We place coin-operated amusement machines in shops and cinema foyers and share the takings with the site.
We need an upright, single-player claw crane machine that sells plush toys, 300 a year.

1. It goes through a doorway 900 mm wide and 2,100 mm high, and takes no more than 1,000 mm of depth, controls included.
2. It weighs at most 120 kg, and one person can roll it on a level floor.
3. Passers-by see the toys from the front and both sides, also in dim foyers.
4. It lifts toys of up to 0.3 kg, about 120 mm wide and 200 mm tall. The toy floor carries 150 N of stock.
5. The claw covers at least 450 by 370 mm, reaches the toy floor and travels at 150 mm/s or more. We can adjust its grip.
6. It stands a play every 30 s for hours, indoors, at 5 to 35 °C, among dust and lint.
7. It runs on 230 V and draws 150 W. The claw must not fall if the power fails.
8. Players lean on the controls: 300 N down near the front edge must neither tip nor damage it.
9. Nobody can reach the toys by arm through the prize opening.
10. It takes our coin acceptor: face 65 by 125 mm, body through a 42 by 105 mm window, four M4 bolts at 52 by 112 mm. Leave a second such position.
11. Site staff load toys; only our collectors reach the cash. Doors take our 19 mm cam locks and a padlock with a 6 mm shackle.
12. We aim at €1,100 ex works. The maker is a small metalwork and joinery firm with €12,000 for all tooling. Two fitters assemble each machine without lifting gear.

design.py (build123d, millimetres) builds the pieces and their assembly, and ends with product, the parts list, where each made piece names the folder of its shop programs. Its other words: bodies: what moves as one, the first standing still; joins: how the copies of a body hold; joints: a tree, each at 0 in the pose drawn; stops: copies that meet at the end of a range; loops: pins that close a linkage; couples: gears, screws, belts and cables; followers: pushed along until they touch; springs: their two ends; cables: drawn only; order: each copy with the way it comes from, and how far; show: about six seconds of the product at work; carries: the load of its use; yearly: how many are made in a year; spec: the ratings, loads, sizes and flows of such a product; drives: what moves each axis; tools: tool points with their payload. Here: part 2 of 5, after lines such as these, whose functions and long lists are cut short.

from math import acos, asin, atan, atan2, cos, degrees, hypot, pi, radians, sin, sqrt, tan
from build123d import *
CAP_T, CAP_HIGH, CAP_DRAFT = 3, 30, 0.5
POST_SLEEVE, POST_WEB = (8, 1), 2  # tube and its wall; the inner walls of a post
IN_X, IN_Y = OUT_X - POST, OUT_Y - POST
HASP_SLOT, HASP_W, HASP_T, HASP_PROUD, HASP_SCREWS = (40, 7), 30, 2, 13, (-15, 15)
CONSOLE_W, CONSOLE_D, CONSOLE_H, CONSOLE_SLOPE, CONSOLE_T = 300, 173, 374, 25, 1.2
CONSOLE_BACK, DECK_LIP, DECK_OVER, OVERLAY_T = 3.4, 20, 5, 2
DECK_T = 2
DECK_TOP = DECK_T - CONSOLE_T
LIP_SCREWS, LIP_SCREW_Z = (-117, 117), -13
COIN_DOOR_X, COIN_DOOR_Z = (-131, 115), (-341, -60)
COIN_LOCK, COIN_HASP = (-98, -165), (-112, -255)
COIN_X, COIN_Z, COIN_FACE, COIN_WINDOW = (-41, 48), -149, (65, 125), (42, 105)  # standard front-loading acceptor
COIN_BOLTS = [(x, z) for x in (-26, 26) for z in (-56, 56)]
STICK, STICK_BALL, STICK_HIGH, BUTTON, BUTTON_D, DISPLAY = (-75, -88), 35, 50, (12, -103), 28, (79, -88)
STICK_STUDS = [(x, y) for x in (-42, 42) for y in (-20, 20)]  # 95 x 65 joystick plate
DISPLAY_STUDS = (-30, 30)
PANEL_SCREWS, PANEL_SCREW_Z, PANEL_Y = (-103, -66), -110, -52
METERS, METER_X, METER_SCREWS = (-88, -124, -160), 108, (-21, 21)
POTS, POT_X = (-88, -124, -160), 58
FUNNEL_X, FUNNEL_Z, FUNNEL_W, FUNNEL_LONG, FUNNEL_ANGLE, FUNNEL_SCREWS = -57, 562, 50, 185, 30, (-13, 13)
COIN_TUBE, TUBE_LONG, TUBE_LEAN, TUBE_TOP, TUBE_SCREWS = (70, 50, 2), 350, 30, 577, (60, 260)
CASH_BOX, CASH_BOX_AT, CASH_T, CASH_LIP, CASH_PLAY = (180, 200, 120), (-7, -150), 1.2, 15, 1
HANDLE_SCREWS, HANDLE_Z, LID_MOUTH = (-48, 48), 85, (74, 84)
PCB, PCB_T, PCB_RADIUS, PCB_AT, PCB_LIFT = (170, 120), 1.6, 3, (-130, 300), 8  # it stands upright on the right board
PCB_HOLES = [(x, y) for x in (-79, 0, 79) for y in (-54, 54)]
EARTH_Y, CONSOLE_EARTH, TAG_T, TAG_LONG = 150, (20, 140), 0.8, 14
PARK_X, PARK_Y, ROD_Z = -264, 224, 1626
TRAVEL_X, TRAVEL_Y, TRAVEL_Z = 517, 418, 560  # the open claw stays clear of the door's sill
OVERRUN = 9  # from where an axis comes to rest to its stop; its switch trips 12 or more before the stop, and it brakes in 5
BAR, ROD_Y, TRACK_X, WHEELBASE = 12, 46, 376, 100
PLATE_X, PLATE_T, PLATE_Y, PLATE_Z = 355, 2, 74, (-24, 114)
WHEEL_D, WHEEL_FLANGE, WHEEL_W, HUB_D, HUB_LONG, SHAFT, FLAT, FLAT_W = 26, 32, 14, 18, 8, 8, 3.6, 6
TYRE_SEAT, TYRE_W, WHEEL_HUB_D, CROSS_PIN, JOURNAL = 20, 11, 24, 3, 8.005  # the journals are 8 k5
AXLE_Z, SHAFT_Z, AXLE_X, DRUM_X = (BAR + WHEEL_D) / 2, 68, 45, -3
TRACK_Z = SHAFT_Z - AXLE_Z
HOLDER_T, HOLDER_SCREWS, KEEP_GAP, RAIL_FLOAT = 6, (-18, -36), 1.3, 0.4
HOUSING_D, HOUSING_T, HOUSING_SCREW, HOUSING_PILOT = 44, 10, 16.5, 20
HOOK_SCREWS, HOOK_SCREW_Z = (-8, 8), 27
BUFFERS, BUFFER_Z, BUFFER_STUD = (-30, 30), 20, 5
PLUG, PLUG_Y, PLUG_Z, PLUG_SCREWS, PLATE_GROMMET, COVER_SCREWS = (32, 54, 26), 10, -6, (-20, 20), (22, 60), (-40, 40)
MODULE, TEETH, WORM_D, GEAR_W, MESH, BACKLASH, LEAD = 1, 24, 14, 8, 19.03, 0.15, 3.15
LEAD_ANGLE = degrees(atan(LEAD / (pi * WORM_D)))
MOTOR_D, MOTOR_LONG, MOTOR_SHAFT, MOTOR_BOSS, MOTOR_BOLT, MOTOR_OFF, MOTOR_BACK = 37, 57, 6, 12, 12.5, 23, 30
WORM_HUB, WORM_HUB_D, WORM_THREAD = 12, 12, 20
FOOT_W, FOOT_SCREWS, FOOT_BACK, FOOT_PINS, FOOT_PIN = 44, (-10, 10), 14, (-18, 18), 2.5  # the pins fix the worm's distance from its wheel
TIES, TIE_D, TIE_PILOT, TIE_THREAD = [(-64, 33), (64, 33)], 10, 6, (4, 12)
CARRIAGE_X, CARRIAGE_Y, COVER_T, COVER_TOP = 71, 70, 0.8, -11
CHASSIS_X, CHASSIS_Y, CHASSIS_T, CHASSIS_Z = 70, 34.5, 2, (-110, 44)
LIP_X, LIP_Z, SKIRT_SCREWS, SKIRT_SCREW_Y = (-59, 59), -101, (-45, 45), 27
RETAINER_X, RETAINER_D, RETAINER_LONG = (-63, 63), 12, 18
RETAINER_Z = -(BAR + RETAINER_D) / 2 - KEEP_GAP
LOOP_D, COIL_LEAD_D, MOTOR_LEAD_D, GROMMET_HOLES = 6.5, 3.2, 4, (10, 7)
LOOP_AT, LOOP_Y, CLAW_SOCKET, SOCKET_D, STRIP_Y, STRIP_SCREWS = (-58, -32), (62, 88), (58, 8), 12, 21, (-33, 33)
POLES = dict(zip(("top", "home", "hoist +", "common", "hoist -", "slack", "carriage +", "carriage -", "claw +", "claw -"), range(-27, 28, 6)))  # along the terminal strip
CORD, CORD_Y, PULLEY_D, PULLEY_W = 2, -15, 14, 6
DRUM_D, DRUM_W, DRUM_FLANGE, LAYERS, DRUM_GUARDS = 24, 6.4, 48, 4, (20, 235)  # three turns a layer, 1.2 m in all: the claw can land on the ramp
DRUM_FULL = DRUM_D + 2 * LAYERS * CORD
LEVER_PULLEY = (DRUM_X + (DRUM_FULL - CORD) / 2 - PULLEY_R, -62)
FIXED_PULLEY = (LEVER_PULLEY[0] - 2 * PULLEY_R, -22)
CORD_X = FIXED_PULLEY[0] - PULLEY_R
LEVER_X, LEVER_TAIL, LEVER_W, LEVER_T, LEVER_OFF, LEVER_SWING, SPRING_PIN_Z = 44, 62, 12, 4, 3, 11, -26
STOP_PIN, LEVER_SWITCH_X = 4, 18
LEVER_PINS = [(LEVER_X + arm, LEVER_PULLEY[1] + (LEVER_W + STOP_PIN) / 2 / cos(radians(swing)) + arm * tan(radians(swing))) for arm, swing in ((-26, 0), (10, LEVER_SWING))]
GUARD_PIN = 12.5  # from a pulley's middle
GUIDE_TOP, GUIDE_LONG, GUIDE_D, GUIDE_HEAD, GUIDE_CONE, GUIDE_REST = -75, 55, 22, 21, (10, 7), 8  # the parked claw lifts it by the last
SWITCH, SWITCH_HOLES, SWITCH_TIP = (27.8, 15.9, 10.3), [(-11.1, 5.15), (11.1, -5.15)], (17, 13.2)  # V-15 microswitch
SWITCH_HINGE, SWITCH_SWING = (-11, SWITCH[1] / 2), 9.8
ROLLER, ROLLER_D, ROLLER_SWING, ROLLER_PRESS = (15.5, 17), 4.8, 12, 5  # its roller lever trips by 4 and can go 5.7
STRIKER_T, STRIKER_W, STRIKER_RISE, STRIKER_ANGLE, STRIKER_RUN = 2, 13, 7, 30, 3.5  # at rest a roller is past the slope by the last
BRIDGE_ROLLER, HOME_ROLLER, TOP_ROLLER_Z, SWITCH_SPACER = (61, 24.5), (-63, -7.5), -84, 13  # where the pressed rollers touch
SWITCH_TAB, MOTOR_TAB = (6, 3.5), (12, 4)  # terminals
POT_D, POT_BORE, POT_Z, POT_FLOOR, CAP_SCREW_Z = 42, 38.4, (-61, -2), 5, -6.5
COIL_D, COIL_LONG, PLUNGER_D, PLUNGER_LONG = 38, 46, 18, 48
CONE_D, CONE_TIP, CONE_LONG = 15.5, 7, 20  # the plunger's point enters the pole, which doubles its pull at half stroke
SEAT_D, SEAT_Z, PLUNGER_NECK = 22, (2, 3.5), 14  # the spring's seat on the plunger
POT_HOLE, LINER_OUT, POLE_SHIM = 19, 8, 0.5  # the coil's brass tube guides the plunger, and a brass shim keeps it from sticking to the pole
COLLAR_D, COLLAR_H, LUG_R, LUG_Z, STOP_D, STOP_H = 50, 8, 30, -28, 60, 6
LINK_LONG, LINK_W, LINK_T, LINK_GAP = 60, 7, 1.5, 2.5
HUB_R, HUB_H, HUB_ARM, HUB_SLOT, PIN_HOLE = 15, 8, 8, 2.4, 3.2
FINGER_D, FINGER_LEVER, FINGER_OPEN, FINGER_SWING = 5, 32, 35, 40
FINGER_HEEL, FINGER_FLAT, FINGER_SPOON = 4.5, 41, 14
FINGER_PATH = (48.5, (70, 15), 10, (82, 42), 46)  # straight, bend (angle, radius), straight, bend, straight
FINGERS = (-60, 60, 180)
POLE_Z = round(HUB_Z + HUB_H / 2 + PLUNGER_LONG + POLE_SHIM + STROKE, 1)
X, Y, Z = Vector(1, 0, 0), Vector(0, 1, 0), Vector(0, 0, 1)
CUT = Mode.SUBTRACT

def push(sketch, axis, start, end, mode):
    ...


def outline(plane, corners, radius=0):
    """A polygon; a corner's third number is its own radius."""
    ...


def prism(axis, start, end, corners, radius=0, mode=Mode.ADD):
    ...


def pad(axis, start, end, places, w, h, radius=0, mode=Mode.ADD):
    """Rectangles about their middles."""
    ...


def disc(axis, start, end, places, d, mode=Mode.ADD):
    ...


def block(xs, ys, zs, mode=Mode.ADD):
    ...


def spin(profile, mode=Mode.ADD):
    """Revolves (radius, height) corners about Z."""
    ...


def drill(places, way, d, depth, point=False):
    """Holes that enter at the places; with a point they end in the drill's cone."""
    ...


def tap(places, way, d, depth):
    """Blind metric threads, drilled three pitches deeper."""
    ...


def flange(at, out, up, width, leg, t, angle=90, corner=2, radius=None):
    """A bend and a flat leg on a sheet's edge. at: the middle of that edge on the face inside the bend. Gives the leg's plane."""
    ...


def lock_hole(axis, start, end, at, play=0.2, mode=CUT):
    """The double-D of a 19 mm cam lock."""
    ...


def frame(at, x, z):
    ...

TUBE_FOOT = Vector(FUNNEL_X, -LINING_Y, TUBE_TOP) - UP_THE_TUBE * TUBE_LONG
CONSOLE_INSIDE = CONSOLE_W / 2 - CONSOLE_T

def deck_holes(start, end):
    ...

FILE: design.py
def make_control_deck():
    t, under = DECK_T, -CONSOLE_T
    w, front, back = CONSOLE_W / 2 + DECK_OVER - 2 * t, t - CONSOLE_D, -CONSOLE_BACK - 2 * t
    with BuildPart() as deck:
        block((-w, w), (front, back), (under, DECK_TOP))
        flange((0, front, under), -Y, -Z, 2 * w - 1, DECK_LIP - 2 * t, t)
        flange((0, back, under), Y, -Z, 2 * CONSOLE_INSIDE - 4, 100, t)
        for s in (-1, 1):
            flange((s * w, (front + back) / 2, under), X * s, -Z, back - front - 1, DECK_LIP - 2 * t, t)
        deck_holes(under, DECK_TOP)
        disc("z", under, DECK_TOP, [(STICK[0] + x, STICK[1] + y) for x, y in STICK_STUDS] + [(DISPLAY[0] + x, DISPLAY[1]) for x in DISPLAY_STUDS], 4, CUT)
        disc("y", -CONSOLE_D - t, -CONSOLE_D, [(x, LIP_SCREW_Z) for x in LIP_SCREWS], 4.2, CUT)
    return deck.part


def make_deck_overlay():
    with BuildPart() as overlay:
        pad("z", 0, OVERLAY_T, [(0, -88.5)], CONSOLE_W - 2, 160, 3)
        deck_holes(0, OVERLAY_T)
    return overlay.part


def make_coin_door():
    t, (x0, x1), (z0, z1) = CONSOLE_T, COIN_DOOR_X, COIN_DOOR_Z
    with BuildPart() as door:
        block((x0, x1), (0, t), (z0 + 2 * t, z1 - 2 * t))
        flange(((x0 + x1) / 2, t, z1 - 2 * t), Z, Y, x1 - x0, 10, t)
        flange(((x0 + x1) / 2, t, z0 + 2 * t), -Z, Y, x1 - x0, 10, t)
        pad("y", 0, t, [(x, COIN_Z) for x in COIN_X], *COIN_WINDOW, 2, CUT)
        disc("y", 0, t, [(cx + x, COIN_Z + z) for cx in COIN_X for x, z in COIN_BOLTS], 4.5, CUT)
        lock_hole("y", 0, t, COIN_LOCK)
        pad("y", 0, t, [COIN_HASP], HASP_SLOT[1], HASP_SLOT[0], HASP_SLOT[1] / 2, CUT)
    return door.part


def make_coin_door_stop():
    with BuildPart() as strip:
        pad("y", 0, 2, [(0, 0)], 22, 140, 2)
    return strip.part


def make_cam_keeper():
    with BuildPart() as keeper:
        prism("x", 0, 2, [(2, -15), (24, -15, 2), (24, 15, 2), (2, 15)])
        flange((2, 2, 0), -Y, X, 30, 15, 2)
    return keeper.part


def make_service_panel():
    t, edge = CONSOLE_T, CONSOLE_INSIDE - 2 * CONSOLE_T
    with BuildPart() as panel:
        prism("y", 0, t, [(40, -184, 3), (edge, -184), (edge, -64), (40, -64, 3)])
        flange((edge, 0, -124), X, -Y, 120, 60, t)
        disc("x", edge, CONSOLE_INSIDE, [(y - PANEL_Y, PANEL_SCREW_Z) for y in PANEL_SCREWS], 4.5, CUT)
        pad("y", 0, t, [(METER_X, z) for z in METERS], 31, 23, 1, CUT)
        disc("y", 0, t, [(METER_X + x, z) for x in METER_SCREWS for z in METERS], 2.2, CUT)
        disc("y", 0, t, [(POT_X, z) for z in POTS], 7.5, CUT)
    return panel.part


def make_coin_funnel():
    w = FUNNEL_W / 2 - 1
    with BuildPart() as funnel:
        prism("y", 0, 1, [(-w, -24, 2), (w, -24, 2), (w, 0), (-w, 0)])
        slope = flange((0, 0, 0), Z, -Y, 2 * w, FUNNEL_LONG, 1, 90 - FUNNEL_ANGLE, 0)
        for s in (-1, 1):
            flange(slope.from_local_coords((s * w, FUNNEL_LONG / 2 + 2, -1)), X * s, -slope.z_dir, FUNNEL_LONG - 4, 28, 1)
        disc("y", 0, 1, [(x, -16) for x in FUNNEL_SCREWS], 4.2, CUT)
    return funnel.part


def make_coin_tube():
    """Starts from its foot, which is cut level; its head is cut to lie on the front board, round the funnel's end."""
    (w, h, wall), foot, head = COIN_TUBE, tan(radians(TUBE_LEAN)), tan(radians(90 - TUBE_LEAN))
    with BuildPart() as tube:
        prism("x", -w / 2, w / 2, [(y, z + y * slope) for z, slope, ys in ((0, -foot, (-h / 2, h / 2)), (TUBE_LONG, head, (h / 2, -h / 2))) for y in ys])
        pad("z", -h, TUBE_LONG + h, [(0, 0)], w - 2 * wall, h - 2 * wall, mode=CUT)
        drill([(-w / 2, 0, z) for z in TUBE_SCREWS], X, 4, wall)
        drill([(w / 2, 0, z) for z in TUBE_SCREWS], -X, 9, wall)  # way in for the screws
    return tube.part


def make_cash_box():
    """Floor and sides."""
    (w, d, h), t = CASH_BOX, CASH_T
    with BuildPart() as box:
        pad("z", 0, t, [(0, 0)], w - 4 * t, d)
        for s in (-1, 1):
            flange((s * (w / 2 - 2 * t), 0, t), X * s, Z, d, h - 2 * t, t)
    return box.part


def make_cash_box_end():
    """Starts from its outer face; its three flanges are spot-welded inside the box."""
    (w, _, h), t = CASH_BOX, CASH_T
    half, low = w / 2 - 3 * t, 3 * t
    with BuildPart() as end:
        block((-half, half), (0, t), (low, h))
        flange((0, t, low), -Z, Y, 2 * half - 1, CASH_LIP, t)
        for s in (-1, 1):
            flange((s * half, t, (low + 0.5 + h) / 2), X * s, Y, h - low - 0.5, CASH_LIP, t)
        disc("y", 0, t, [(x, HANDLE_Z) for x in HANDLE_SCREWS], 4.5, CUT)
    return end.part


def make_cash_box_lid():
    (w, d, _), t = CASH_BOX, CASH_T
    with BuildPart() as lid:
        pad("z", 0, t, [(0, 0)], w, d)
        for out, half, width in ((X, w / 2, d), (-X, w / 2, d), (Y, d / 2, w), (-Y, d / 2, w)):
            flange(out * half, out, -Z, width - 1, CASH_LIP - 2 * t, t)
        pad("z", 0, t, [(TUBE_FOOT.X + 1 - CASH_BOX_AT[0], TUBE_FOOT.Y + 10 - CASH_BOX_AT[1])], *LID_MOUTH, 3, CUT)
    return lid.part


def make_main_board():
    with BuildPart() as board:
        pad("z", 0, PCB_T, [(0, 0)], *PCB, PCB_RADIUS)
        disc("z", 0, PCB_T, PCB_HOLES, 4.3, CUT)
    return board.part


# Gantry: rails and bridge

PLATE_IN = PLATE_X - PLATE_T
TRACK_HALF = IN_Y - HOLDER_T
SHAFT_HALF = TRACK_X + WHEEL_W / 2
GEAR_X = MOTOR_OFF - PLATE_IN
HUB_X = TRACK_X - (WHEEL_W + HUB_LONG) / 2
AXLE_HALF = ROD_Y + WHEEL_W / 2 + HUB_LONG
GEAR_Y = CHASSIS_Y - MOTOR_OFF
CHASSIS_OUT = CHASSIS_Y + CHASSIS_T
GEAR_PIN = (GEAR_W + HUB_LONG) / 2  # from the middle of the teeth
RUNNING = SHAFT - 0.04
ROD_THREAD, STUB_THREAD, PLUNGER_THREAD = (6, 16), (5, 10), (4, 10)  # size and depth
SLEEVE_BORE, PULLEY_BORE, GUIDE_BORE, CAP_BORE, KNOT_ROOM, COLLAR_BORE = 4.2, 6, 3, 5, (CONE_TIP, CONE_LONG + 6), POT_D + 0.1


def ends(r, start, end, c=0.5):
    """The corners of a round length with a chamfer at each end."""
    return [(r - c, start), (r, start + c), (r, end - c), (r - c, end)]


def fixed_rail_profile():
    r, shoulder, end = 3.95, TRACK_HALF - RAIL_FLOAT, IN_Y - RAIL_FLOAT
    return [(r - 0.5, -end), (r, 0.5 - end), (r, -shoulder), *ends(BAR / 2, -shoulder, shoulder), (r, shoulder), (r, end - 0.5), (r - 0.5, end)]


def shaft(profile):
    spin([(0, profile[0][1]), *profile, (0, profile[-1][1])])


def sleeve(profile, bore, c=0.3):
    """A turned piece with a through bore, chamfered at both mouths."""
    r, a, b = bore / 2, profile[0][1], profile[-1][1]
    spin([(r + c, a), *profile, (r + c, b), (r, b - c), (r, a + c)] if c else [(r, a), *profile, (r, b)])


def flats(places, height=FLAT):
    """Seats for set screws, facing +y."""
    pad("y", height, BAR, [(0, z) for z in places], BAR, FLAT_W, mode=CUT)


def cross_holes(*places):
    """For spring pins, along y."""
    disc("y", -HUB_D, HUB_D, [(0, z) for z in places], CROSS_PIN, CUT)


def make_fixed_rail():
    with BuildPart() as rail:
        shaft(fixed_rail_profile())
    return rail.part


def make_rail_holder():
    with BuildPart() as holder:
        prism("z", 0, HOLDER_T, [(-10, -45), (10, -45), (10, 29), (-10, 29)], 2.5)
        disc("z", 0, HOLDER_T, [(0, 0)], 8.2, CUT)
        disc("z", 0, HOLDER_T, [(0, z) for z in HOLDER_SCREWS], 4.5, CUT)
        disc("z", 0, HOLDER_T, [(0, AXLE_Z)], 4, CUT)
    return holder.part


def make_cross_rod():
    with BuildPart() as rod:
        shaft(ends(BAR / 2, -PLATE_IN, PLATE_IN))
        for s in (-1, 1):
            tap([(0, 0, s * PLATE_IN)], Z * -s, *ROD_THREAD)
    return rod.part


SEAT_END = PLATE_IN - HOUSING_T + 8  # outside the bearings' seats the shaft is relieved, so that they slide up to them


def drive_shaft_profile():
    r, free, left, right = JOURNAL / 2, RUNNING / 2, GEAR_X + GEAR_W / 2, PLATE_IN - HOUSING_T
    end = [(r, SEAT_END), (free, SEAT_END), (free, SHAFT_HALF - 0.5), (free - 0.5, SHAFT_HALF)]
    return [*[(radius, -z) for radius, z in reversed(end)], (r, left), *ends(BAR / 2, left, right), (r, right), *end]


DRIVE_SHAFT_FLATS = (-HUB_X, HUB_X)


def make_drive_shaft():
    with BuildPart() as bar:
        shaft(drive_shaft_profile())
        flats(DRIVE_SHAFT_FLATS)
        cross_holes(GEAR_X - GEAR_PIN)
    return bar.part


def switch_at(tip, along, up):
    """The place of a microswitch whose lever ends at tip."""
    return frame(Vector(tip) - along * SWITCH_TIP[0] - up * SWITCH_TIP[1], along, along.cross(up))


ROLLER_ARM = hypot(ROLLER[0] - SWITCH_HINGE[0], ROLLER[1] - SWITCH_HINGE[1])
ROLLER_FREE, ROLLER_DOWN = [asin((ROLLER[1] - SWITCH_HINGE[1] - press) / ROLLER_ARM) for press in (0, ROLLER_PRESS)]
ROLLER_TURN = degrees(ROLLER_FREE - ROLLER_DOWN)


def roller_at(touch, along, up):
    """The place of a microswitch whose pressed roller touches there."""
    return frame(Vector(touch) - along * (SWITCH_HINGE[0] + ROLLER_ARM * cos(ROLLER_DOWN)) - up * (ROLLER[1] - ROLLER_PRESS + ROLLER_D / 2), along, along.cross(up))


def switch_holes(switches):
    return [(place * Pos(*hole)).position for place in switches for hole in SWITCH_HOLES]


SWITCH_X, SWITCH_Y = -PLATE_X - SWITCH[2] / 2, SWITCH[2] / 2 - CHASSIS_Y
BRIDGE_SWITCHES = [roller_at((SWITCH_X, s * BRIDGE_ROLLER[0], BRIDGE_ROLLER[1]), Y * s, -Z) for s in (-1, 1)]
CARRIAGE_SWITCHES = [roller_at((HOME_ROLLER[0], SWITCH_Y, HOME_ROLLER[1]), -X, Z),
                     roller_at((CORD_X - GUIDE_D / 2, SWITCH_Y + SWITCH_SPACER, TOP_ROLLER_Z), -Z, X),
                     switch_at((LEVER_SWITCH_X, SWITCH_Y, LEVER_PULLEY[1] - LEVER_W / 2 - 0.5), -X, Z)]
HOUSING_SCREWS = [(-WHEELBASE / 2, SHAFT_Z + s * HOUSING_SCREW) for s in (-1, 1)]
BRIDGE_FOOT, BRIDGE_PINS = [[(MOTOR_BACK + FOOT_BACK - WHEELBASE / 2, SHAFT_Z + MESH + z) for z in places] for places in (FOOT_SCREWS, FOOT_PINS)]


def striker_fin(at, out, up, edge, reach):
    """A fin on a foot's edge, with a slope that presses a roller and a level on which the roller runs on.
    at: where its working edge begins; edge: the way that this faces; reach: from the wall to the roller at rest."""
    k, w, level = out.cross(up).dot(edge), STRIKER_W / 2, reach + STRIKER_RUN - 2 * STRIKER_T
    tip = level + STRIKER_RISE / tan(radians(STRIKER_ANGLE))
    flange(Vector(at) - edge * w, out, up, STRIKER_W, [(-k * w, 0), (k * w, 0), (k * w, level, 3), (k * (w - STRIKER_RISE), tip, 1), (-k * w, tip, 1)], STRIKER_T)


def make_bridge_striker(end):
    """end: -1 front, 1 back. Starts from the left rail's axis, on its holder."""
    t, edge, rest = STRIKER_T, TRACK_X + SWITCH_X - 1.5 * STRIKER_T, PARK_Y if end > 0 else TRAVEL_Y - PARK_Y
    with BuildPart() as striker:
        prism("y", 0, -end * t, [(-10, -44), (edge, -44), (edge, -10), (-10, -10)], 2)
        striker_fin((edge, -end * t, BRIDGE_ROLLER[1] - TRACK_Z), X, Y * -end, Z, TRACK_HALF - rest - BRIDGE_ROLLER[0])
        disc("y", 0, -end * t, [(0, z) for z in HOLDER_SCREWS], 4.5, CUT)
    return striker.part


def make_home_striker():
    """Starts from the left end plate's inner face."""
    t, edge = STRIKER_T, SWITCH_Y + 1.5 * STRIKER_T
    with BuildPart() as striker:
        prism("x", 0, t, [(edge, -12), (37, -12), (37, 8), (edge, 8)], 2)
        striker_fin((t, edge, HOME_ROLLER[1]), -Y, X, -Z, PLATE_IN + PARK_X + HOME_ROLLER[0])
        disc("x", 0, t, [(PLUG_Y + y, PLUG_Z) for y in PLUG_SCREWS], 3.4, CUT)
    return striker.part


def make_end_plate(side):
    """Starts from its inner face. The left one carries motor, switches and plug."""
    t, (low, high) = side * PLATE_T, PLATE_Z
    top = high - 2 * PLATE_T
    with BuildPart() as plate:
        prism("x", 0, t, [(-PLATE_Y, low, 6), (PLATE_Y, low, 6), (PLATE_Y, top - 12), (60, top), (-60, top), (-PLATE_Y, top - 12)])
        flange((t, 0, top), Z, X * side, 120, 15, PLATE_T)
        disc("x", 0, t, [(s * ROD_Y, 0) for s in (-1, 1)], 6.4, CUT)
        disc("x", 0, t, [(-WHEELBASE / 2, SHAFT_Z)], HOUSING_PILOT, CUT)
        disc("x", 0, t, [(WHEELBASE / 2, SHAFT_Z)], 5.3, CUT)
        disc("x", 0, t, HOUSING_SCREWS, 3.4, CUT)
        disc("x", 0, t, [(y, HOOK_SCREW_Z) for y in HOOK_SCREWS], 4.5, CUT)
        disc("x", 0, t, [(y, BUFFER_Z) for y in (BUFFERS if side < 0 else BUFFERS[1:])], 4, CUT)
        if side < 0:
            disc("x", 0, t, BRIDGE_FOOT, 4.5, CUT)
            disc("x", 0, t, BRIDGE_PINS, FOOT_PIN, CUT)
            disc("x", 0, t, [(p.Y, p.Z) for p in switch_holes(BRIDGE_SWITCHES)], 3, CUT)
            disc("x", 0, t, [(PLUG_Y + y, PLUG_Z) for y in PLUG_SCREWS], 3.4, CUT)
            disc("x", 0, t, [PLATE_GROMMET], GROMMET_HOLES[1], CUT)
            disc("z", high - PLATE_T, high, [(-12, y) for y in COVER_SCREWS], 4, CUT)
    return plate.part


def make_motor_cover():
    t, reach = COVER_T, MOTOR_OFF + MOTOR_D / 2 + 3
    with BuildPart() as cover:
        prism("z", 0, t, [(-19, -66, 2), (reach, -66), (reach, 60), (-19, 60, 2)])
        flange((reach, -3, 0), X, -Z, 126, 36, t)
        disc("z", 0, t, [(-12, y) for y in COVER_SCREWS], 4.5, CUT)
    return cover.part


HOOK_TOP = TRACK_Z - BAR / 2 - KEEP_GAP


def make_rail_hook():
    with BuildPart() as hook:
        prism("x", 0, 2, [(-15, HOOK_SCREW_Z - 7, 2), (15, HOOK_SCREW_Z - 7, 2), (15, HOOK_TOP - 4), (-15, HOOK_TOP - 4)])
        flange((2, 0, HOOK_TOP - 4), Z, X, 30, 25, 2)
        disc("x", 0, 2, [(y, HOOK_SCREW_Z) for y in HOOK_SCREWS], 4.5, CUT)
    return hook.part


def housing_bore():
    """The seat of a 608 bearing, 0.08 tight, and behind it room for the sleeve that presses its inner ring on."""
    r = 10.96
    return [(r + 0.5, HOUSING_T), (r, HOUSING_T - 0.5), (r, HOUSING_T - 7), (8, HOUSING_T - 7), (8, 0.2 - PLATE_T)]


def piloted(pilot, sheet):
    """The corners of a pilot that stands below z = 0 in a reamed hole, and ends inside the sheet."""
    r = pilot / 2 - 0.015
    return [(r - 0.3, 0.2 - sheet), (r, 0.5 - sheet), (r, 0)]


def housing_profile():
    return piloted(HOUSING_PILOT, PLATE_T) + ends(HOUSING_D / 2, 0, HOUSING_T)


def make_bearing_housing():
    with BuildPart() as housing:
        spin(housing_profile() + housing_bore())
        disc("z", 0, HOUSING_T, [(s * HOUSING_SCREW, 0) for s in (-1, 1)], 3.4, CUT)
    return housing.part


def wheel_profile(hub):
    r, w, h = WHEEL_FLANGE / 2, WHEEL_W / 2, WHEEL_HUB_D / 2
    return ends(r, -w, w) + ([(h, w), (h, w + HUB_LONG - 0.5), (h - 0.5, w + HUB_LONG)] if hub else [])


WHEEL_GROOVE = BAR / 2 + 0.3


def make_wheel():
    """Carries a tyre between the flanges that guide it on the rod."""
    with BuildPart() as wheel:
        sleeve(wheel_profile(True), SHAFT)
        spin([(TYRE_SEAT / 2, -TYRE_W / 2), (WHEEL_FLANGE, -TYRE_W / 2), (WHEEL_FLANGE, TYRE_W / 2), (TYRE_SEAT / 2, TYRE_W / 2)], CUT)
        drill([(0, 0, (WHEEL_W + HUB_LONG) / 2)], Y, 4, WHEEL_HUB_D)
    return wheel.part


def make_idler_wheel():
    with BuildPart() as wheel:
        sleeve(wheel_profile(False), SHAFT)
        Torus(WHEEL_D / 2 + WHEEL_GROOVE, WHEEL_GROOVE, mode=CUT)
    return wheel.part


STUB_SHOULDER = TRACK_X - WHEEL_W / 2 - 0.2 - PLATE_X
STUB_GROOVE = STUB_SHOULDER + WHEEL_W + 0.4
CLIP_GROOVE = (6, 0.75)  # DIN 6799 6


def stub_axle_profile():
    return [*ends(7, 0, STUB_SHOULDER), (3.96, STUB_SHOULDER), (3.96, STUB_GROOVE + 2.5), (3.46, STUB_GROOVE + 3)]


def clip_grooves(places):
    for z in places:
        spin([(CLIP_GROOVE[0] / 2, z), (5, z), (5, z + CLIP_GROOVE[1]), (CLIP_GROOVE[0] / 2, z + CLIP_GROOVE[1])], CUT)


def make_stub_axle():
    with BuildPart() as stub:
        shaft(stub_axle_profile())
        clip_grooves([STUB_GROOVE])
        tap([(0, 0, 0)], Z, *STUB_THREAD)
    return stub.part


# The worm drive that all three axes share


def make_motor_bracket():
    """Starts from the motor's face, with the shaft along +z and the wall at +y."""
    w = FOOT_W / 2
    with BuildPart() as bracket:
        prism("z", 0, 2, [(-w, -12, 5), (w, -12, 5), (w, MOTOR_OFF - 4), (-w, MOTOR_OFF - 4)])
        flange((0, MOTOR_OFF - 4, 0), Y, -Z, FOOT_W, FOOT_BACK + 5, 2)
        disc("z", 0, 2, [(0, 0)], MOTOR_BOSS, CUT)
        disc("y", MOTOR_OFF - 2, MOTOR_OFF, [(x, -FOOT_BACK) for x in FOOT_PINS], FOOT_PIN, CUT)
        disc("z", 0, 2, [(s * MOTOR_BOLT, 0) for s in (-1, 1)], 3.4, CUT)
        disc("y", MOTOR_OFF - 2, MOTOR_OFF, [(x, -FOOT_BACK) for x in FOOT_SCREWS], 5.4, CUT)
    return bracket.part


def worm_profile():
    half, hub = WORM_THREAD / 2, WORM_HUB_D / 2
    return [(hub - 0.5, -half - WORM_HUB), (hub, 0.5 - half - WORM_HUB), (hub, -half), *ends(WORM_D / 2 + MODULE, -half, half, 1.5)]


WORM_ROOT = WORM_D / 2 - 1.25 * MODULE
WORM_GAP = LEAD / 2 - 2.5 * MODULE * tan(radians(20))  # width of the groove's floor


def make_worm():
    """Single start, right hand; at z = 0 its groove faces -x."""
    top = WORM_D / 2 + MODULE + 0.3
    wide = WORM_GAP / 2 + (top - WORM_ROOT) * tan(radians(20))
    section = outline(Plane.XZ, [(-WORM_ROOT, -WORM_GAP / 2), (-WORM_ROOT, WORM_GAP / 2), (-top, wide), (-top, -wide)])
    turn = Solid.sweep(section.face(), Edge.make_helix(LEAD, LEAD, WORM_D / 2).rotate(Axis.Z, 180), is_frenet=True)
    with BuildPart() as worm:
        sleeve(worm_profile(), MOTOR_SHAFT)
        for k in range(-4, 4):
            add(turn.moved(Pos(0, 0, k * LEAD)), mode=CUT)
        drill([(0, 0, -(WORM_THREAD + WORM_HUB) / 2)], -Y, 3, WORM_HUB_D)
    return worm.part


GEAR_PITCH_R = MODULE * TEETH / 2 / cos(radians(LEAD_ANGLE))


def worm_wheel_profile():
    w, r = GEAR_W / 2, HUB_D / 2
    return [*ends(GEAR_PITCH_R + MODULE, -w, w, 0.3), (r, w), (r, w + HUB_LONG - 0.5), (r - 0.5, w + HUB_LONG), (5.5, w + HUB_LONG), (5.5, w + HUB_LONG + 1)]


def make_worm_wheel():
    base, tip, root = GEAR_PITCH_R * cos(radians(20)), GEAR_PITCH_R + MODULE + 0.2, GEAR_PITCH_R - 1.25 * MODULE
    involute = lambda r: tan(acos(min(base / r, 1))) - acos(min(base / r, 1))
    half_gap = lambda r: (pi * MODULE / 2 + BACKLASH) / (2 * GEAR_PITCH_R) + involute(r) - involute(GEAR_PITCH_R)
    flank = lambda r, s: (r * cos(pi / TEETH + s * half_gap(r)), r * sin(pi / TEETH + s * half_gap(r)))
    radii = [base + (tip - base) * k / 4 for k in range(5)]
    twist = degrees((GEAR_W + 1) * tan(radians(LEAD_ANGLE)) / GEAR_PITCH_R)
    with BuildSketch(Plane.XY.offset(-(GEAR_W + 1) / 2).rotated((0, 0, -twist / 2))) as gap:
        with BuildLine():
            for s in (-1, 1):
                Spline(*[flank(r, s) for r in radii])
            Polyline(flank(base, -1), flank(root, -1), flank(root, 1), flank(base, 1))
            Line(flank(tip, -1), flank(tip, 1))
        make_face()
    cutter = Solid.extrude_linear_with_rotation(gap.sketch.face(), (0, 0, 0), (0, 0, GEAR_W + 1), twist)
    with BuildPart() as wheel:
        sleeve(worm_wheel_profile(), SHAFT)
        with PolarLocations(0, TEETH):
            add(cutter, mode=CUT)
        cross_holes(GEAR_PIN)
    return wheel.part


# Carriage

CARRIAGE_SHAFTS = [(x, AXLE_Z) for x in (AXLE_X, -AXLE_X, DRUM_X)]
CARRIAGE_FOOT, CARRIAGE_PINS = [[(gear - MESH + x, AXLE_Z - MOTOR_BACK - FOOT_BACK) for gear in (AXLE_X, DRUM_X) for x in places] for places in (FOOT_SCREWS, FOOT_PINS)]
BUSH_D, BUSH_LONG, BUSH_FLANGE = 12, 6, 2  # ISO 2795 flanged bush


def chassis_wall(side, low):
    """One wall with its bush seats and the flange for the top cover."""
    top, inside, outside = CHASSIS_Z[1] - 2 * CHASSIS_T, side * CHASSIS_Y, side * CHASSIS_OUT
    block((-CHASSIS_X, CHASSIS_X), (inside, outside), (low, top))
    flange((0, outside, top), Z, Y * side, 2 * CHASSIS_X, 13, CHASSIS_T)
    disc("z", top, CHASSIS_Z[1], [(0, side * ROD_Y)], 4, CUT)
    disc("y", inside, outside, CARRIAGE_SHAFTS, BUSH_D, CUT)
    disc("y", inside, outside, [(x, RETAINER_Z) for x in RETAINER_X], 4, CUT)
    disc("y", inside, outside, TIES, TIE_PILOT, CUT)


def make_chassis():
    t, low = CHASSIS_T, CHASSIS_Z[0]
    with BuildPart() as chassis:
        block((-CHASSIS_X, CHASSIS_X), (2 * t - CHASSIS_Y, CHASSIS_Y - t), (low, low + t))
        flange((0, CHASSIS_Y - t, low + t), Y, Z, 2 * CHASSIS_X, 5, t, corner=0)
        for x in LIP_X:
            flange((x, 2 * t - CHASSIS_Y, low + t), -Y, Z, 2 * (CHASSIS_X - abs(x)), 10, t)
        chassis_wall(1, low + 2 * t)
        disc("y", CHASSIS_Y, CHASSIS_OUT, CARRIAGE_FOOT, 4.5, CUT)
        disc("y", CHASSIS_Y, CHASSIS_OUT, CARRIAGE_PINS, FOOT_PIN, CUT)
        disc("y", CHASSIS_Y, CHASSIS_OUT, [LOOP_AT], GROMMET_HOLES[0], CUT)
        pad("y", CHASSIS_Y, CHASSIS_OUT, [(0, -66)], 104, 48, 6, CUT)
        disc("y", -CHASSIS_Y, t - CHASSIS_Y, [(x, LIP_Z) for x in LIP_X], 4, CUT)
        disc("z", low, low + t, [(CORD_X, CORD_Y)], BUSH_D, CUT)
        disc("z", low, low + t, [CLAW_SOCKET], SOCKET_D + 0.2, CUT)
        disc("z", low, low + t, [(x, STRIP_Y) for x in STRIP_SCREWS], 3, CUT)
        disc("z", low, low + t, [(x, s * SKIRT_SCREW_Y) for x in SKIRT_SCREWS for s in (-1, 1)], 3, CUT)
    return chassis.part


GUIDE_PIN = (CORD_X + 4, GUIDE_TOP + OVERRUN + STOP_PIN / 2)
GUARD_PINS = [(FIXED_PULLEY[0], FIXED_PULLEY[1] + GUARD_PIN)] + [(DRUM_X + (DRUM_FLANGE / 2 + 2) * cos(radians(a)), AXLE_Z + (DRUM_FLANGE / 2 + 2) * sin(radians(a))) for a in DRUM_GUARDS]


def make_winch_plate():
    inside, outside = -CHASSIS_Y, -CHASSIS_OUT
    with BuildPart() as plate:
        chassis_wall(-1, CHASSIS_Z[0])
        disc("y", inside, outside, [(x, LIP_Z) for x in LIP_X], 4.5, CUT)
        disc("y", inside, outside, [FIXED_PULLEY, (LEVER_X, LEVER_PULLEY[1])], 4.2, CUT)
        disc("y", inside, outside, LEVER_PINS + [GUIDE_PIN], STOP_PIN, CUT)
        disc("y", inside, outside, [(p.X, p.Z) for p in switch_holes(CARRIAGE_SWITCHES)] + GUARD_PINS + [(LEVER_TAIL, SPRING_PIN_Z)], 3, CUT)
    return plate.part


def tie_profile():
    foot = [(r, z - CHASSIS_Y) for r, z in piloted(TIE_PILOT, CHASSIS_T)]
    return [*foot, *ends(TIE_D / 2, -CHASSIS_Y, CHASSIS_Y, 0.3), *[(r, -z) for r, z in reversed(foot)]]


def make_tie():
    """Its pilots keep the bushes of chassis and winch plate in line."""
    profile = tie_profile()
    with BuildPart() as tie:
        shaft(profile)
        for s in (-1, 1):
            tap([(0, 0, s * profile[-1][1])], Z * -s, *TIE_THREAD)
    return tie.part


def make_carriage_cover(rear=False):
    """The front half; the rear one has a notch for the cable."""
    t, low = COVER_T, CHASSIS_Z[0]
    w, inside, high = CARRIAGE_X - 2 * t, t - CARRIAGE_Y, COVER_TOP - low - t
    with BuildPart() as cover:
        block((-w, w), (-CARRIAGE_Y, inside), (low + t, COVER_TOP))
        for s in (-1, 1):
            flange((s * w, inside, COVER_TOP - (high - 0.5) / 2), X * s, Y, high - 0.5, CARRIAGE_Y - 2 * t - 0.25, t, corner=1)
        flange((0, inside, low + t), -Z, Y, 2 * w - 1, CARRIAGE_Y - 2 * t - SKIRT_SCREW_Y + 3.5, t)
        disc("z", low - t, low, [(x, -SKIRT_SCREW_Y) for x in SKIRT_SCREWS], 3.4, CUT)
        if rear:
            pad("y", -CARRIAGE_Y, inside, [(-LOOP_AT[0], COVER_TOP)], 12, 2 * (COVER_TOP - LOOP_AT[1] + 8), 6, CUT)
    return cover.part


def make_top_cover():
    t, w = COVER_T, CARRIAGE_Y - 2 * COVER_T
    with BuildPart() as cover:
        block((-CHASSIS_X, CHASSIS_X), (-w, w), (0, t))
        for s in (-1, 1):
            flange((0, s * w, 0), Y * s, -Z, 2 * CHASSIS_X, 32, t)
        disc("z", 0, t, [(0, s * ROD_Y) for s in (-1, 1)], 4.5, CUT)
    return cover.part


AXLE_FLATS = (HUB_LONG / 2 - AXLE_HALF, AXLE_HALF - HUB_LONG / 2)


def make_axle():
    with BuildPart() as axle:
        shaft(ends(RUNNING / 2, -AXLE_HALF, AXLE_HALF))
        flats(AXLE_FLATS)
        cross_holes(GEAR_Y + GEAR_PIN)
    return axle.part


DRUM_PIN = DRUM_W / 2 + 2 + HUB_LONG / 2
DRUM_CLIP_Y = CHASSIS_OUT + BUSH_FLANGE + 0.15
DRUM_SHAFT_GROOVES, DRUM_SHAFT_HALF = (-DRUM_CLIP_Y - CLIP_GROOVE[1], DRUM_CLIP_Y), 42


def make_drum_shaft():
    with BuildPart() as bar:
        shaft(ends(RUNNING / 2, -DRUM_SHAFT_HALF, DRUM_SHAFT_HALF))
        clip_grooves(DRUM_SHAFT_GROOVES)
        cross_holes(CORD_Y + DRUM_PIN, GEAR_Y + GEAR_PIN)
    return bar.part


def drum_profile():
    w, r = DRUM_W / 2 + 2, HUB_D / 2
    return [*ends(DRUM_FLANGE / 2, -w, w, 0.3), (r, w), (r, w + HUB_LONG - 0.5), (r - 0.5, w + HUB_LONG)]


def make_drum():
    """Narrow, and in its pulley's plane: the cord comes on within 1.5 degrees of square."""
    with BuildPart() as drum:
        sleeve(drum_profile(), SHAFT)
        spin([(DRUM_D / 2, -DRUM_W / 2), (DRUM_FLANGE, -DRUM_W / 2), (DRUM_FLANGE, DRUM_W / 2), (DRUM_D / 2, DRUM_W / 2)], CUT)
        cross_holes(DRUM_PIN)
        drill([(DRUM_D / 2 + 1.3, 0, -DRUM_W / 2 - 2)], Z, 2.2, 2)  # the cord is knotted behind it
    return drum.part


def make_wound_cord():
    """The turn that leaves the drum is drawn as a cable."""
    r, w, gap = DRUM_FULL / 2, DRUM_W / 2, CORD / 2 + 0.1
    return make_ring(DRUM_D, [(r, -w), (r, -gap), (r - CORD, -gap), (r - CORD, gap), (r, gap), (r, w)])


PULLEY_GROOVE = 1.25


def pulley_profile():
    return ends(PULLEY_D / 2 + 3, -PULLEY_W / 2, PULLEY_W / 2, 0.3)


def make_pulley():
    r, g = PULLEY_D / 2, PULLEY_GROOVE
    with BuildPart() as pulley:
        sleeve(pulley_profile(), PULLEY_BORE)
        Torus(r + g, g, mode=CUT)
        spin([(r + g, -g), (2 * r, -g), (2 * r, g), (r + g, g)], CUT)
    return pulley.part


LEVER_FACE = LEVER_OFF + LEVER_T - CHASSIS_Y
PULLEY_BACK = CORD_Y - PULLEY_W / 2 - 0.2
PIVOTS = {"lever": (LEVER_OFF, LEVER_T + 0.2), "fixed": (PULLEY_BACK + CHASSIS_Y, PULLEY_W + 0.4), "moving": (PULLEY_BACK - LEVER_FACE, PULLEY_W + 0.4)}  # shoulder, journal


def pivot_profile(kind):
    shoulder, journal = PIVOTS[kind]
    return [*ends(5, 0, shoulder, 0.3), (2.96, shoulder), (2.96, shoulder + journal - 0.3), (2.66, shoulder + journal)]


def make_pivot(kind):
    with BuildPart() as pivot:
        sleeve(pivot_profile(kind), SLEEVE_BORE, 0)
    return pivot.part


def make_slack_lever():
    """Starts from its pivot."""
    tip, tail, w = LEVER_PULLEY[0] - LEVER_X, LEVER_TAIL - LEVER_X, LEVER_W / 2
    with BuildPart() as lever:
        prism("y", 0, LEVER_T, [(tip - w, w, 4), (tip - w, -GUARD_PIN - 5, 4), (tip + w, -GUARD_PIN - 5, 4), (tip + w, -w, 2), (tail + 5, -w, 4), (tail + 5, w, 4)])
        disc("y", 0, LEVER_T, [(0, 0)], 6, CUT)
        disc("y", 0, LEVER_T, [(tip, 0)], 4, CUT)
        disc("y", 0, LEVER_T, [(tip, -GUARD_PIN)], 3, CUT)
        disc("y", 0, LEVER_T, [(tail, 3)], 2.1, CUT)
    return lever.part


GUIDE_GROOVE = 2.25 - GUIDE_LONG


def guide_profile():
    r, head = 3.96, GUIDE_D / 2
    return [(r - 0.5, -GUIDE_LONG), (r, 0.5 - GUIDE_LONG), (r, -GUIDE_HEAD), (head - 0.3, -GUIDE_HEAD), (head, 0.3 - GUIDE_HEAD), (head, -GUIDE_CONE[1]), (GUIDE_CONE[0] / 2, 0)]


def make_top_stop_guide():
    """Its cone presses the top switch, whose roller then runs on along the head."""
    with BuildPart() as guide:
        sleeve(guide_profile(), GUIDE_BORE, 0.5)
        clip_grooves([GUIDE_GROOVE])
    return guide.part


def make_retainer():
    with BuildPart() as retainer:
        sleeve(ends(RETAINER_D / 2, 0, RETAINER_LONG), SLEEVE_BORE, 0)
    return retainer.part


# Claw

BETWEEN_FINGERS = [a + 60 for a in FINGERS]
LEAD_HOLE = (13, 0)


def radial(angle):
    return Vector(cos(radians(angle)), sin(radians(angle)), 0)


def pot_profile():
    r, seat = POT_D / 2, LUG_Z - COLLAR_H / 2
    return [(r - 0.5, POT_Z[0]), (r, POT_Z[0] + 0.5), (r, seat - 4), (r + 1, seat - 3), (r + 1, seat), (r, seat), (r, POT_Z[1] - 0.3), (r - 0.3, POT_Z[1])]


def pot_bore():
    r, floor = POT_BORE / 2, POT_Z[0] + POT_FLOOR
    return [(r + 0.4, POT_Z[1]), (r, POT_Z[1] - 0.4), (r, floor), (POT_HOLE / 2, floor), (POT_HOLE / 2, POT_Z[0])]


def make_coil_pot():
    with BuildPart() as pot:
        spin(pot_profile() + pot_bore())
        for a in BETWEEN_FINGERS:
            drill([radial(a) * (POT_D / 2 + 1) + Z * CAP_SCREW_Z], -radial(a), 3.2, 4)
    return pot.part


CAP_UNDER = POT_Z[0] + POT_FLOOR + COIL_LONG


def claw_cap_profile():
    r, spigot, pole = POT_D / 2, POT_BORE / 2 - 0.05, PLUNGER_D / 2 - 0.05
    return [(pole - 0.2, POLE_Z), (pole, POLE_Z + 0.2), (pole, CAP_UNDER), (spigot - 0.4, CAP_UNDER), (spigot, CAP_UNDER + 0.4), (spigot, POT_Z[1]), (r, POT_Z[1]), (r, -1), (r - 1, 0)]


def pole_bore():
    return [(CONE_D / 2, POLE_Z), (CONE_TIP / 2, POLE_Z + CONE_LONG)]

def make_claw_cap():
    with BuildPart() as cap:
        sleeve(claw_cap_profile(), CAP_BORE, 0)
        drill([(0, 0, POLE_Z)], Z, *KNOT_ROOM)
        spin([(0, POLE_Z), *pole_bore(), (0, POLE_Z + CONE_LONG)], CUT)
        drill([radial(60) * LEAD_HOLE[0]], -Z, 5, -CAP_UNDER)
        for a in BETWEEN_FINGERS:
            tap([radial(a) * (POT_BORE / 2) + Z * CAP_SCREW_Z], -radial(a), 3, 5.5)
    return cap.part


def plunger_profile():
    r, neck, (low, high) = PLUNGER_D / 2 - 0.05, PLUNGER_NECK / 2, SEAT_Z
    return [(neck - 0.3, 0), (neck, 0.3), (neck, low), *ends(SEAT_D / 2, low, high, 0.3), (r, high), (r, PLUNGER_LONG - 0.2), (r - 0.2, PLUNGER_LONG),
            (CONE_D / 2, PLUNGER_LONG), (CONE_TIP / 2, PLUNGER_LONG + CONE_LONG)]


def make_plunger():
    with BuildPart() as plunger:
        shaft(plunger_profile())
        tap([(0, 0, 0)], Z, *PLUNGER_THREAD)
    return plunger.part


def make_link_collar():
    with BuildPart() as collar:
        with BuildSketch(Plane.XY.offset(-COLLAR_H / 2)) as ring:
            Circle(COLLAR_D / 2)
            with PolarLocations((LUG_R + 4) / 2, 3, FINGERS[0]):
                Rectangle(LUG_R + 4, LINK_GAP - 0.2)
            fillet([v for v in ring.vertices() if abs(hypot(v.X, v.Y) - COLLAR_D / 2) < 0.01 and min(abs(Vector(v).dot(radial(a + 90))) for a in FINGERS) > 1], 1.6)
            Circle(COLLAR_BORE / 2, mode=CUT)
        extrude(amount=COLLAR_H)
        for a in FINGERS:
            drill([radial(a) * LUG_R - radial(a + 90) * 2], radial(a + 90), PIN_HOLE, 4)
        drill([(COLLAR_D / 2, 0, 0)], -X, 3, 6)
    return collar.part


def make_stop_collar():
    with BuildPart() as collar:
        sleeve(ends(STOP_D / 2, -STOP_H, 0, 0.3), COLLAR_BORE)
        drill([(STOP_D / 2, 0, -STOP_H / 2)], -X, 3, 12)
    return collar.part


def make_claw_hub():
    with BuildPart() as hub:
        with BuildSketch(Plane.XY.offset(-HUB_H / 2)) as star:
            Circle(8)
            with PolarLocations((HUB_R + 4) / 2, 3, FINGERS[0]):
                Rectangle(HUB_R + 4, HUB_ARM)
            fillet([v for v in star.vertices() if abs(hypot(v.X, v.Y) - 8) < 0.01 and hypot(v.X - 8, v.Y) > 0.01], 2.2)
            with PolarLocations(HUB_R + 3, 3, FINGERS[0]):
                SlotOverall(22.8, HUB_SLOT, mode=CUT)
            Circle(2.25, mode=CUT)
        extrude(amount=HUB_H)
        for a in FINGERS:
            drill([radial(a) * HUB_R - radial(a + 90) * HUB_ARM / 2], radial(a + 90), PIN_HOLE, HUB_ARM)
    return hub.part


def make_claw_link():
    with BuildPart() as link:
        pad("z", 0, LINK_T, [(LINK_LONG / 2, 0)], LINK_LONG + LINK_W, LINK_W, LINK_W / 2)
        disc("z", 0, LINK_T, [(0, 0), (LINK_LONG, 0)], PIN_HOLE, CUT)
    return link.part


def make_finger():
    """A rod that starts at its hub pin along +x and curls toward -z, hammered flat at root and tip."""
    thick, wide, blend = 0.4 * FINGER_D, 1.96 * FINGER_D, 1.2 * FINGER_D
    root, knee, between, belly, tip = FINGER_PATH
    with BuildLine(Plane.XZ) as path:
        run = Line((FINGER_FLAT + blend - FINGER_HEEL, 0), (root - FINGER_HEEL, 0))
        for (angle, radius), straight in ((knee, between), (belly, tip - FINGER_SPOON - blend)):
            arc = JernArc(run @ 1, run % 1, radius, -angle)
            run = Line(arc @ 1, arc @ 1 + (arc % 1) * straight)
    line = path.wire()
    start, end = sorted((Plane(line @ 0, Y, line % 0), Plane(line @ 1, Y, line % 1)), key=lambda p: -p.origin.Z)
    heading = radians(knee[0] + belly[0])
    with BuildPart() as finger:
        with BuildSketch(start):
            Circle(FINGER_D / 2)
        sweep(path=line)
        for plane, length, size in ((Plane(start.origin, Y, -X), FINGER_FLAT, (thick, wide)), (Plane(end.origin, Y, (cos(heading), 0, -sin(heading))), FINGER_SPOON, (wide, thick))):
            with BuildSketch(plane):
                Circle(FINGER_D / 2)
            with BuildSketch(plane.offset(blend)) as flat:
                Rectangle(*size)
            loft()
            extrude(flat.sketch, length, dir=plane.z_dir)
        disc("y", -thick, thick, [(0, 0), (FINGER_LEVER, 0)], PIN_HOLE, CUT)
    return finger.part


# Standard parts

HEADS = {"pan": {3: (5.6, 2.4), 4: (8, 3.1)}, "button": {4: (7.6, 2.2), 5: (9.5, 2.75), 6: (10.5, 3.3)}, "cap": {4: (7, 4), 5: (8.5, 5)}, "tapping": {2.9: (5.5, 2.4), 3.5: (6.6, 2.9), 4.2: (8, 3.5)}}
HEXAGONS = {3: (5.5, 2.4), 4: (7, 3.2), 7: (10, 2), 8: (13, 6.8), 12: (14, 2.5), 19: (22, 4), 28: (33, 6)}


def hexagon(flats_apart, start, end, mode=Mode.ADD):
    with BuildSketch(Plane.XY.offset(start)) as sketch:
        RegularPolygon(flats_apart / 2, 6, major_radius=False)
    push(sketch.sketch, "z", start, end, mode)


def make_screw(kind, d, length):
    (head, high), r = HEADS[kind][d], d / 2
    tip = [(0.1 * d, -length), (r, 0.8 * d - length)] if kind == "tapping" else [(0.76 * r, -length), (r, 0.12 * d - length)]
    crown = {"cap": [(head / 2, 0.9 * high), (0.45 * head, high)], "button": [(head / 2, 0.15 * high), (0.42 * head, 0.55 * high), (0.22 * head, high)]}.get(kind, [(head / 2, 0.5 * high), (0.3 * head, high)])
    with BuildPart() as screw:
        spin([(0, -length), *tip, (r, 0), (head / 2, 0), *crown, (0, high)])
        if kind in ("cap", "button"):
            hexagon((0.8 if kind == "cap" else 0.6) * d, high, 0.45 * high, CUT)
        else:
            for w, h in ((0.45 * head, 0.12 * head), (0.12 * head, 0.45 * head)):
                pad("z", high, 0.45 * high, [(0, 0)], w, h, mode=CUT)
    return screw.part


def make_bolt(d, length):
    with BuildPart() as bolt:
        shaft([(d / 2 - 0.6, -length), (d / 2, 0.6 - length), (d / 2, 0)])
        hexagon(HEXAGONS[d][0], 0, 5.3)
    return bolt.part


def make_set_screw(d, length):
    with BuildPart() as screw:
        shaft([(0.38 * d, -length), (d / 2, 0.12 * d - length), (d / 2, 0)])
        hexagon(d / 2, 0, -0.39 * length, CUT)
    return screw.part


def make_nut(d):
    with BuildPart() as nut:
        hexagon(HEXAGONS[d][0], 0, HEXAGONS[d][1])
        disc("z", 0, HEXAGONS[d][1], [(0, 0)], d, CUT)
    return nut.part


def make_locking_nut(d):
    """ISO 10511, with a nylon insert."""
    with BuildPart() as nut:
        hexagon(HEXAGONS[d][0], 0, 0.8 * d)
        disc("z", 0, d + 1, [(0, 0)], HEXAGONS[d][0] - 0.4)
        disc("z", 0, d + 1, [(0, 0)], d, CUT)
    return nut.part


def make_ring(bore, profile):
    """Washers, spacers, bushes, grommets, bearing rings and springs."""
    with BuildPart() as ring:
        sleeve(profile, bore, 0)
    return ring.part


def make_tube(bore, d, length):
    return make_ring(bore, [(d / 2, 0), (d / 2, length)])


def make_spring(coil, length):
    return make_tube(coil[1] - 2 * coil[0], coil[1], length)


def make_solid(profile):
    """Studs, rivets, bumpers and feet."""
    with BuildPart() as solid:
        shaft(profile)
    return solid.part


def make_rivet(grip):
    return make_solid([(0.1, -grip - 1.8), (1.8, -grip - 1.2), (2.6, -grip), (1.5, -grip), (1.5, 0), (2.6, 0), (1.8, 1.2), (0.1, 1.8)])


def make_hole_plug():
    """Its four legs snap behind a corner cap's wall, in the post's groove."""
    r, barb, tip = POST_SLEEVE[0] / 2, -CAP_T - 0.2, -CAP_T - 2.5
    with BuildPart() as plug:
        spin([(0, 0), (r - 0.6, 0), (r - 0.6, tip), (r - 0.2, tip), (r + 0.45, barb), (r, barb), (r, 0), (r + 1, 0), (r + 0.6, 0.8), (r - 1.5, 1.4), (0, 1.4)])
        for w, h in ((3 * r, 1.5), (1.5, 3 * r)):
            pad("z", tip, -0.5, [(0, 0)], w, h, mode=CUT)
    return plug.part


def make_sleeve_grommet(length):
    return make_ring(3.2, [(3.5, -1.5), (3.5, 0), (2.54, 0), (2.54, length)])


def make_grommet(sheet, hole, cable_d):
    """It grips its cable."""
    r, lip = hole / 2, hole / 2 + 1.2
    return make_ring(cable_d, [(lip, -1.5), (lip, 0), (r, 0), (r, sheet), (lip + 1, sheet), (lip + 1, sheet + 1.5)])


def make_loop_boot():
    """A cord-grip grommet with a long tail, which holds the loop out behind the claw."""
    r = GROMMET_HOLES[0] / 2
    return make_ring(LOOP_D, [(r + 1.2, -1.5), (r + 1.2, 0), (r, 0), (r, CHASSIS_T), (r + 2.2, CHASSIS_T), (r + 2.2, CHASSIS_T + 1.5), (r, CHASSIS_T + 1.5), (r - 1, 31)])


def make_buffer(d, high):
    return make_solid([(2, -BUFFER_STUD), (2, 0), (d / 2, 0), (d / 2, high - 1), (d / 2 - 1, high)])


def make_tee_nut():  # its prongs are left off
    return make_ring(8, [(4.9, -11), (4.9, 0), (11, 0), (11, 1.5)])


def make_earth_tag():
    with BuildPart() as tag:
        disc("z", 0, TAG_T, [(0, 0)], 8)
        block((0, TAG_LONG), (-2.2, 2.2), (0, TAG_T))
        disc("z", 0, TAG_T, [(0, 0)], 4.3, CUT)
    return tag.part


def make_e_clip():
    with BuildPart() as clip:
        sleeve([(6, 0), (6, 0.7)], 6, 0)
        block((0, 6), (-2.6, 2.6), (0, 0.7), CUT)
    return clip.part


# Bought units, drawn by their outsides


def make_motor():
    with BuildPart() as motor:
        shaft([*ends(MOTOR_D / 2, -MOTOR_LONG, 0, 1), (MOTOR_BOSS / 2 - 0.02, 0), (MOTOR_BOSS / 2 - 0.02, 2.5)])
        disc("z", 2.5, -10, [(0, 0)], MOTOR_SHAFT, CUT)
        disc("z", 0, -5, [(s * MOTOR_BOLT, 0) for s in (-1, 1)], 3, CUT)
        pad("z", -MOTOR_LONG, -MOTOR_LONG - MOTOR_TAB[1], [(s * MOTOR_TAB[0], 0) for s in (-1, 1)], 0.8, 4)
    return motor.part


def make_motor_shaft():
    with BuildPart() as rotor:
        shaft(ends(MOTOR_SHAFT / 2 - 0.01, -10, 32))
        block((-3, 3), (-3, -2.5), (8, 32), CUT)
    return rotor.part


def make_switch():
    (w, h, t) = SWITCH
    with BuildPart() as switch:
        pad("z", -t / 2, t / 2, [(0, 0)], w, h, 1.5)
        disc("z", -t / 2, t / 2, SWITCH_HOLES, 3.1, CUT)
        pad("z", -2.4, 2.4, [(-(w + SWITCH_TAB[0]) / 2, s * SWITCH_TAB[1]) for s in (-1, 1)], SWITCH_TAB[0], 0.8)
    return switch.part


def make_switch_lever():
    (x, y), (u, v) = SWITCH_TIP, SWITCH_HINGE
    with BuildPart() as lever:
        prism("z", -2.15, 2.15, [(u, v), (x, y - 0.4), (x, y), (u, v + 0.4)])
    return lever.part


def make_roller_lever():
    (x, y), (u, v) = ROLLER, SWITCH_HINGE
    with BuildPart() as lever:
        prism("z", -2.15, 2.15, [(u, v), (x, y), (x, y + 0.4), (u, v + 0.4)])
        disc("z", -2.15, 2.15, [ROLLER], ROLLER_D)
    return lever.part


def make_coil():
    r, liner, low = COIL_D / 2, POT_HOLE / 2 - 0.05, -POT_FLOOR - LINER_OUT
    with BuildPart() as coil:
        sleeve([(liner, low), (liner, 0), (r, 0), (r, 1.5), (r - 0.6, 1.5), (r - 0.6, COIL_LONG - 1.5), (r, COIL_LONG - 1.5), (r, COIL_LONG)], PLUNGER_D + 0.1, 0)
    return coil.part


def make_claw_socket():
    """Starts from the inner face of its sheet."""
    return make_solid([(SOCKET_D / 2, -12), (SOCKET_D / 2, 0), (7.5, 0), (7.5, 2), (4.5, 2), (4.5, 7)])


def make_claw_plug():
    """Starts from the socket's end."""
    with BuildPart() as plug:
        shaft([(4, -24), (5.5, -18), (5.5, -3), (7.5, -3), (7.5, 5)])
        disc("z", 0, 5, [(0, 0)], SOCKET_D, CUT)
    return plug.part


def make_terminal_strip():
    with BuildPart() as strip:
        block((-37, 37), (-8, 8), (0, 6))
        pad("z", 6, 12, [(x, 0) for x in POLES.values()], 5, 14)
        disc("z", 0, 6, [(x, 0) for x in STRIP_SCREWS], 3.2, CUT)
    return strip.part


def make_gantry_plug():
    with BuildPart() as plug:
        pad("x", 0, -PLUG[0], [(0, 0)], *PLUG[1:], 3)
        disc("x", 0, -6, [(y, 0) for y in PLUG_SCREWS], 3, CUT)
    return plug.part
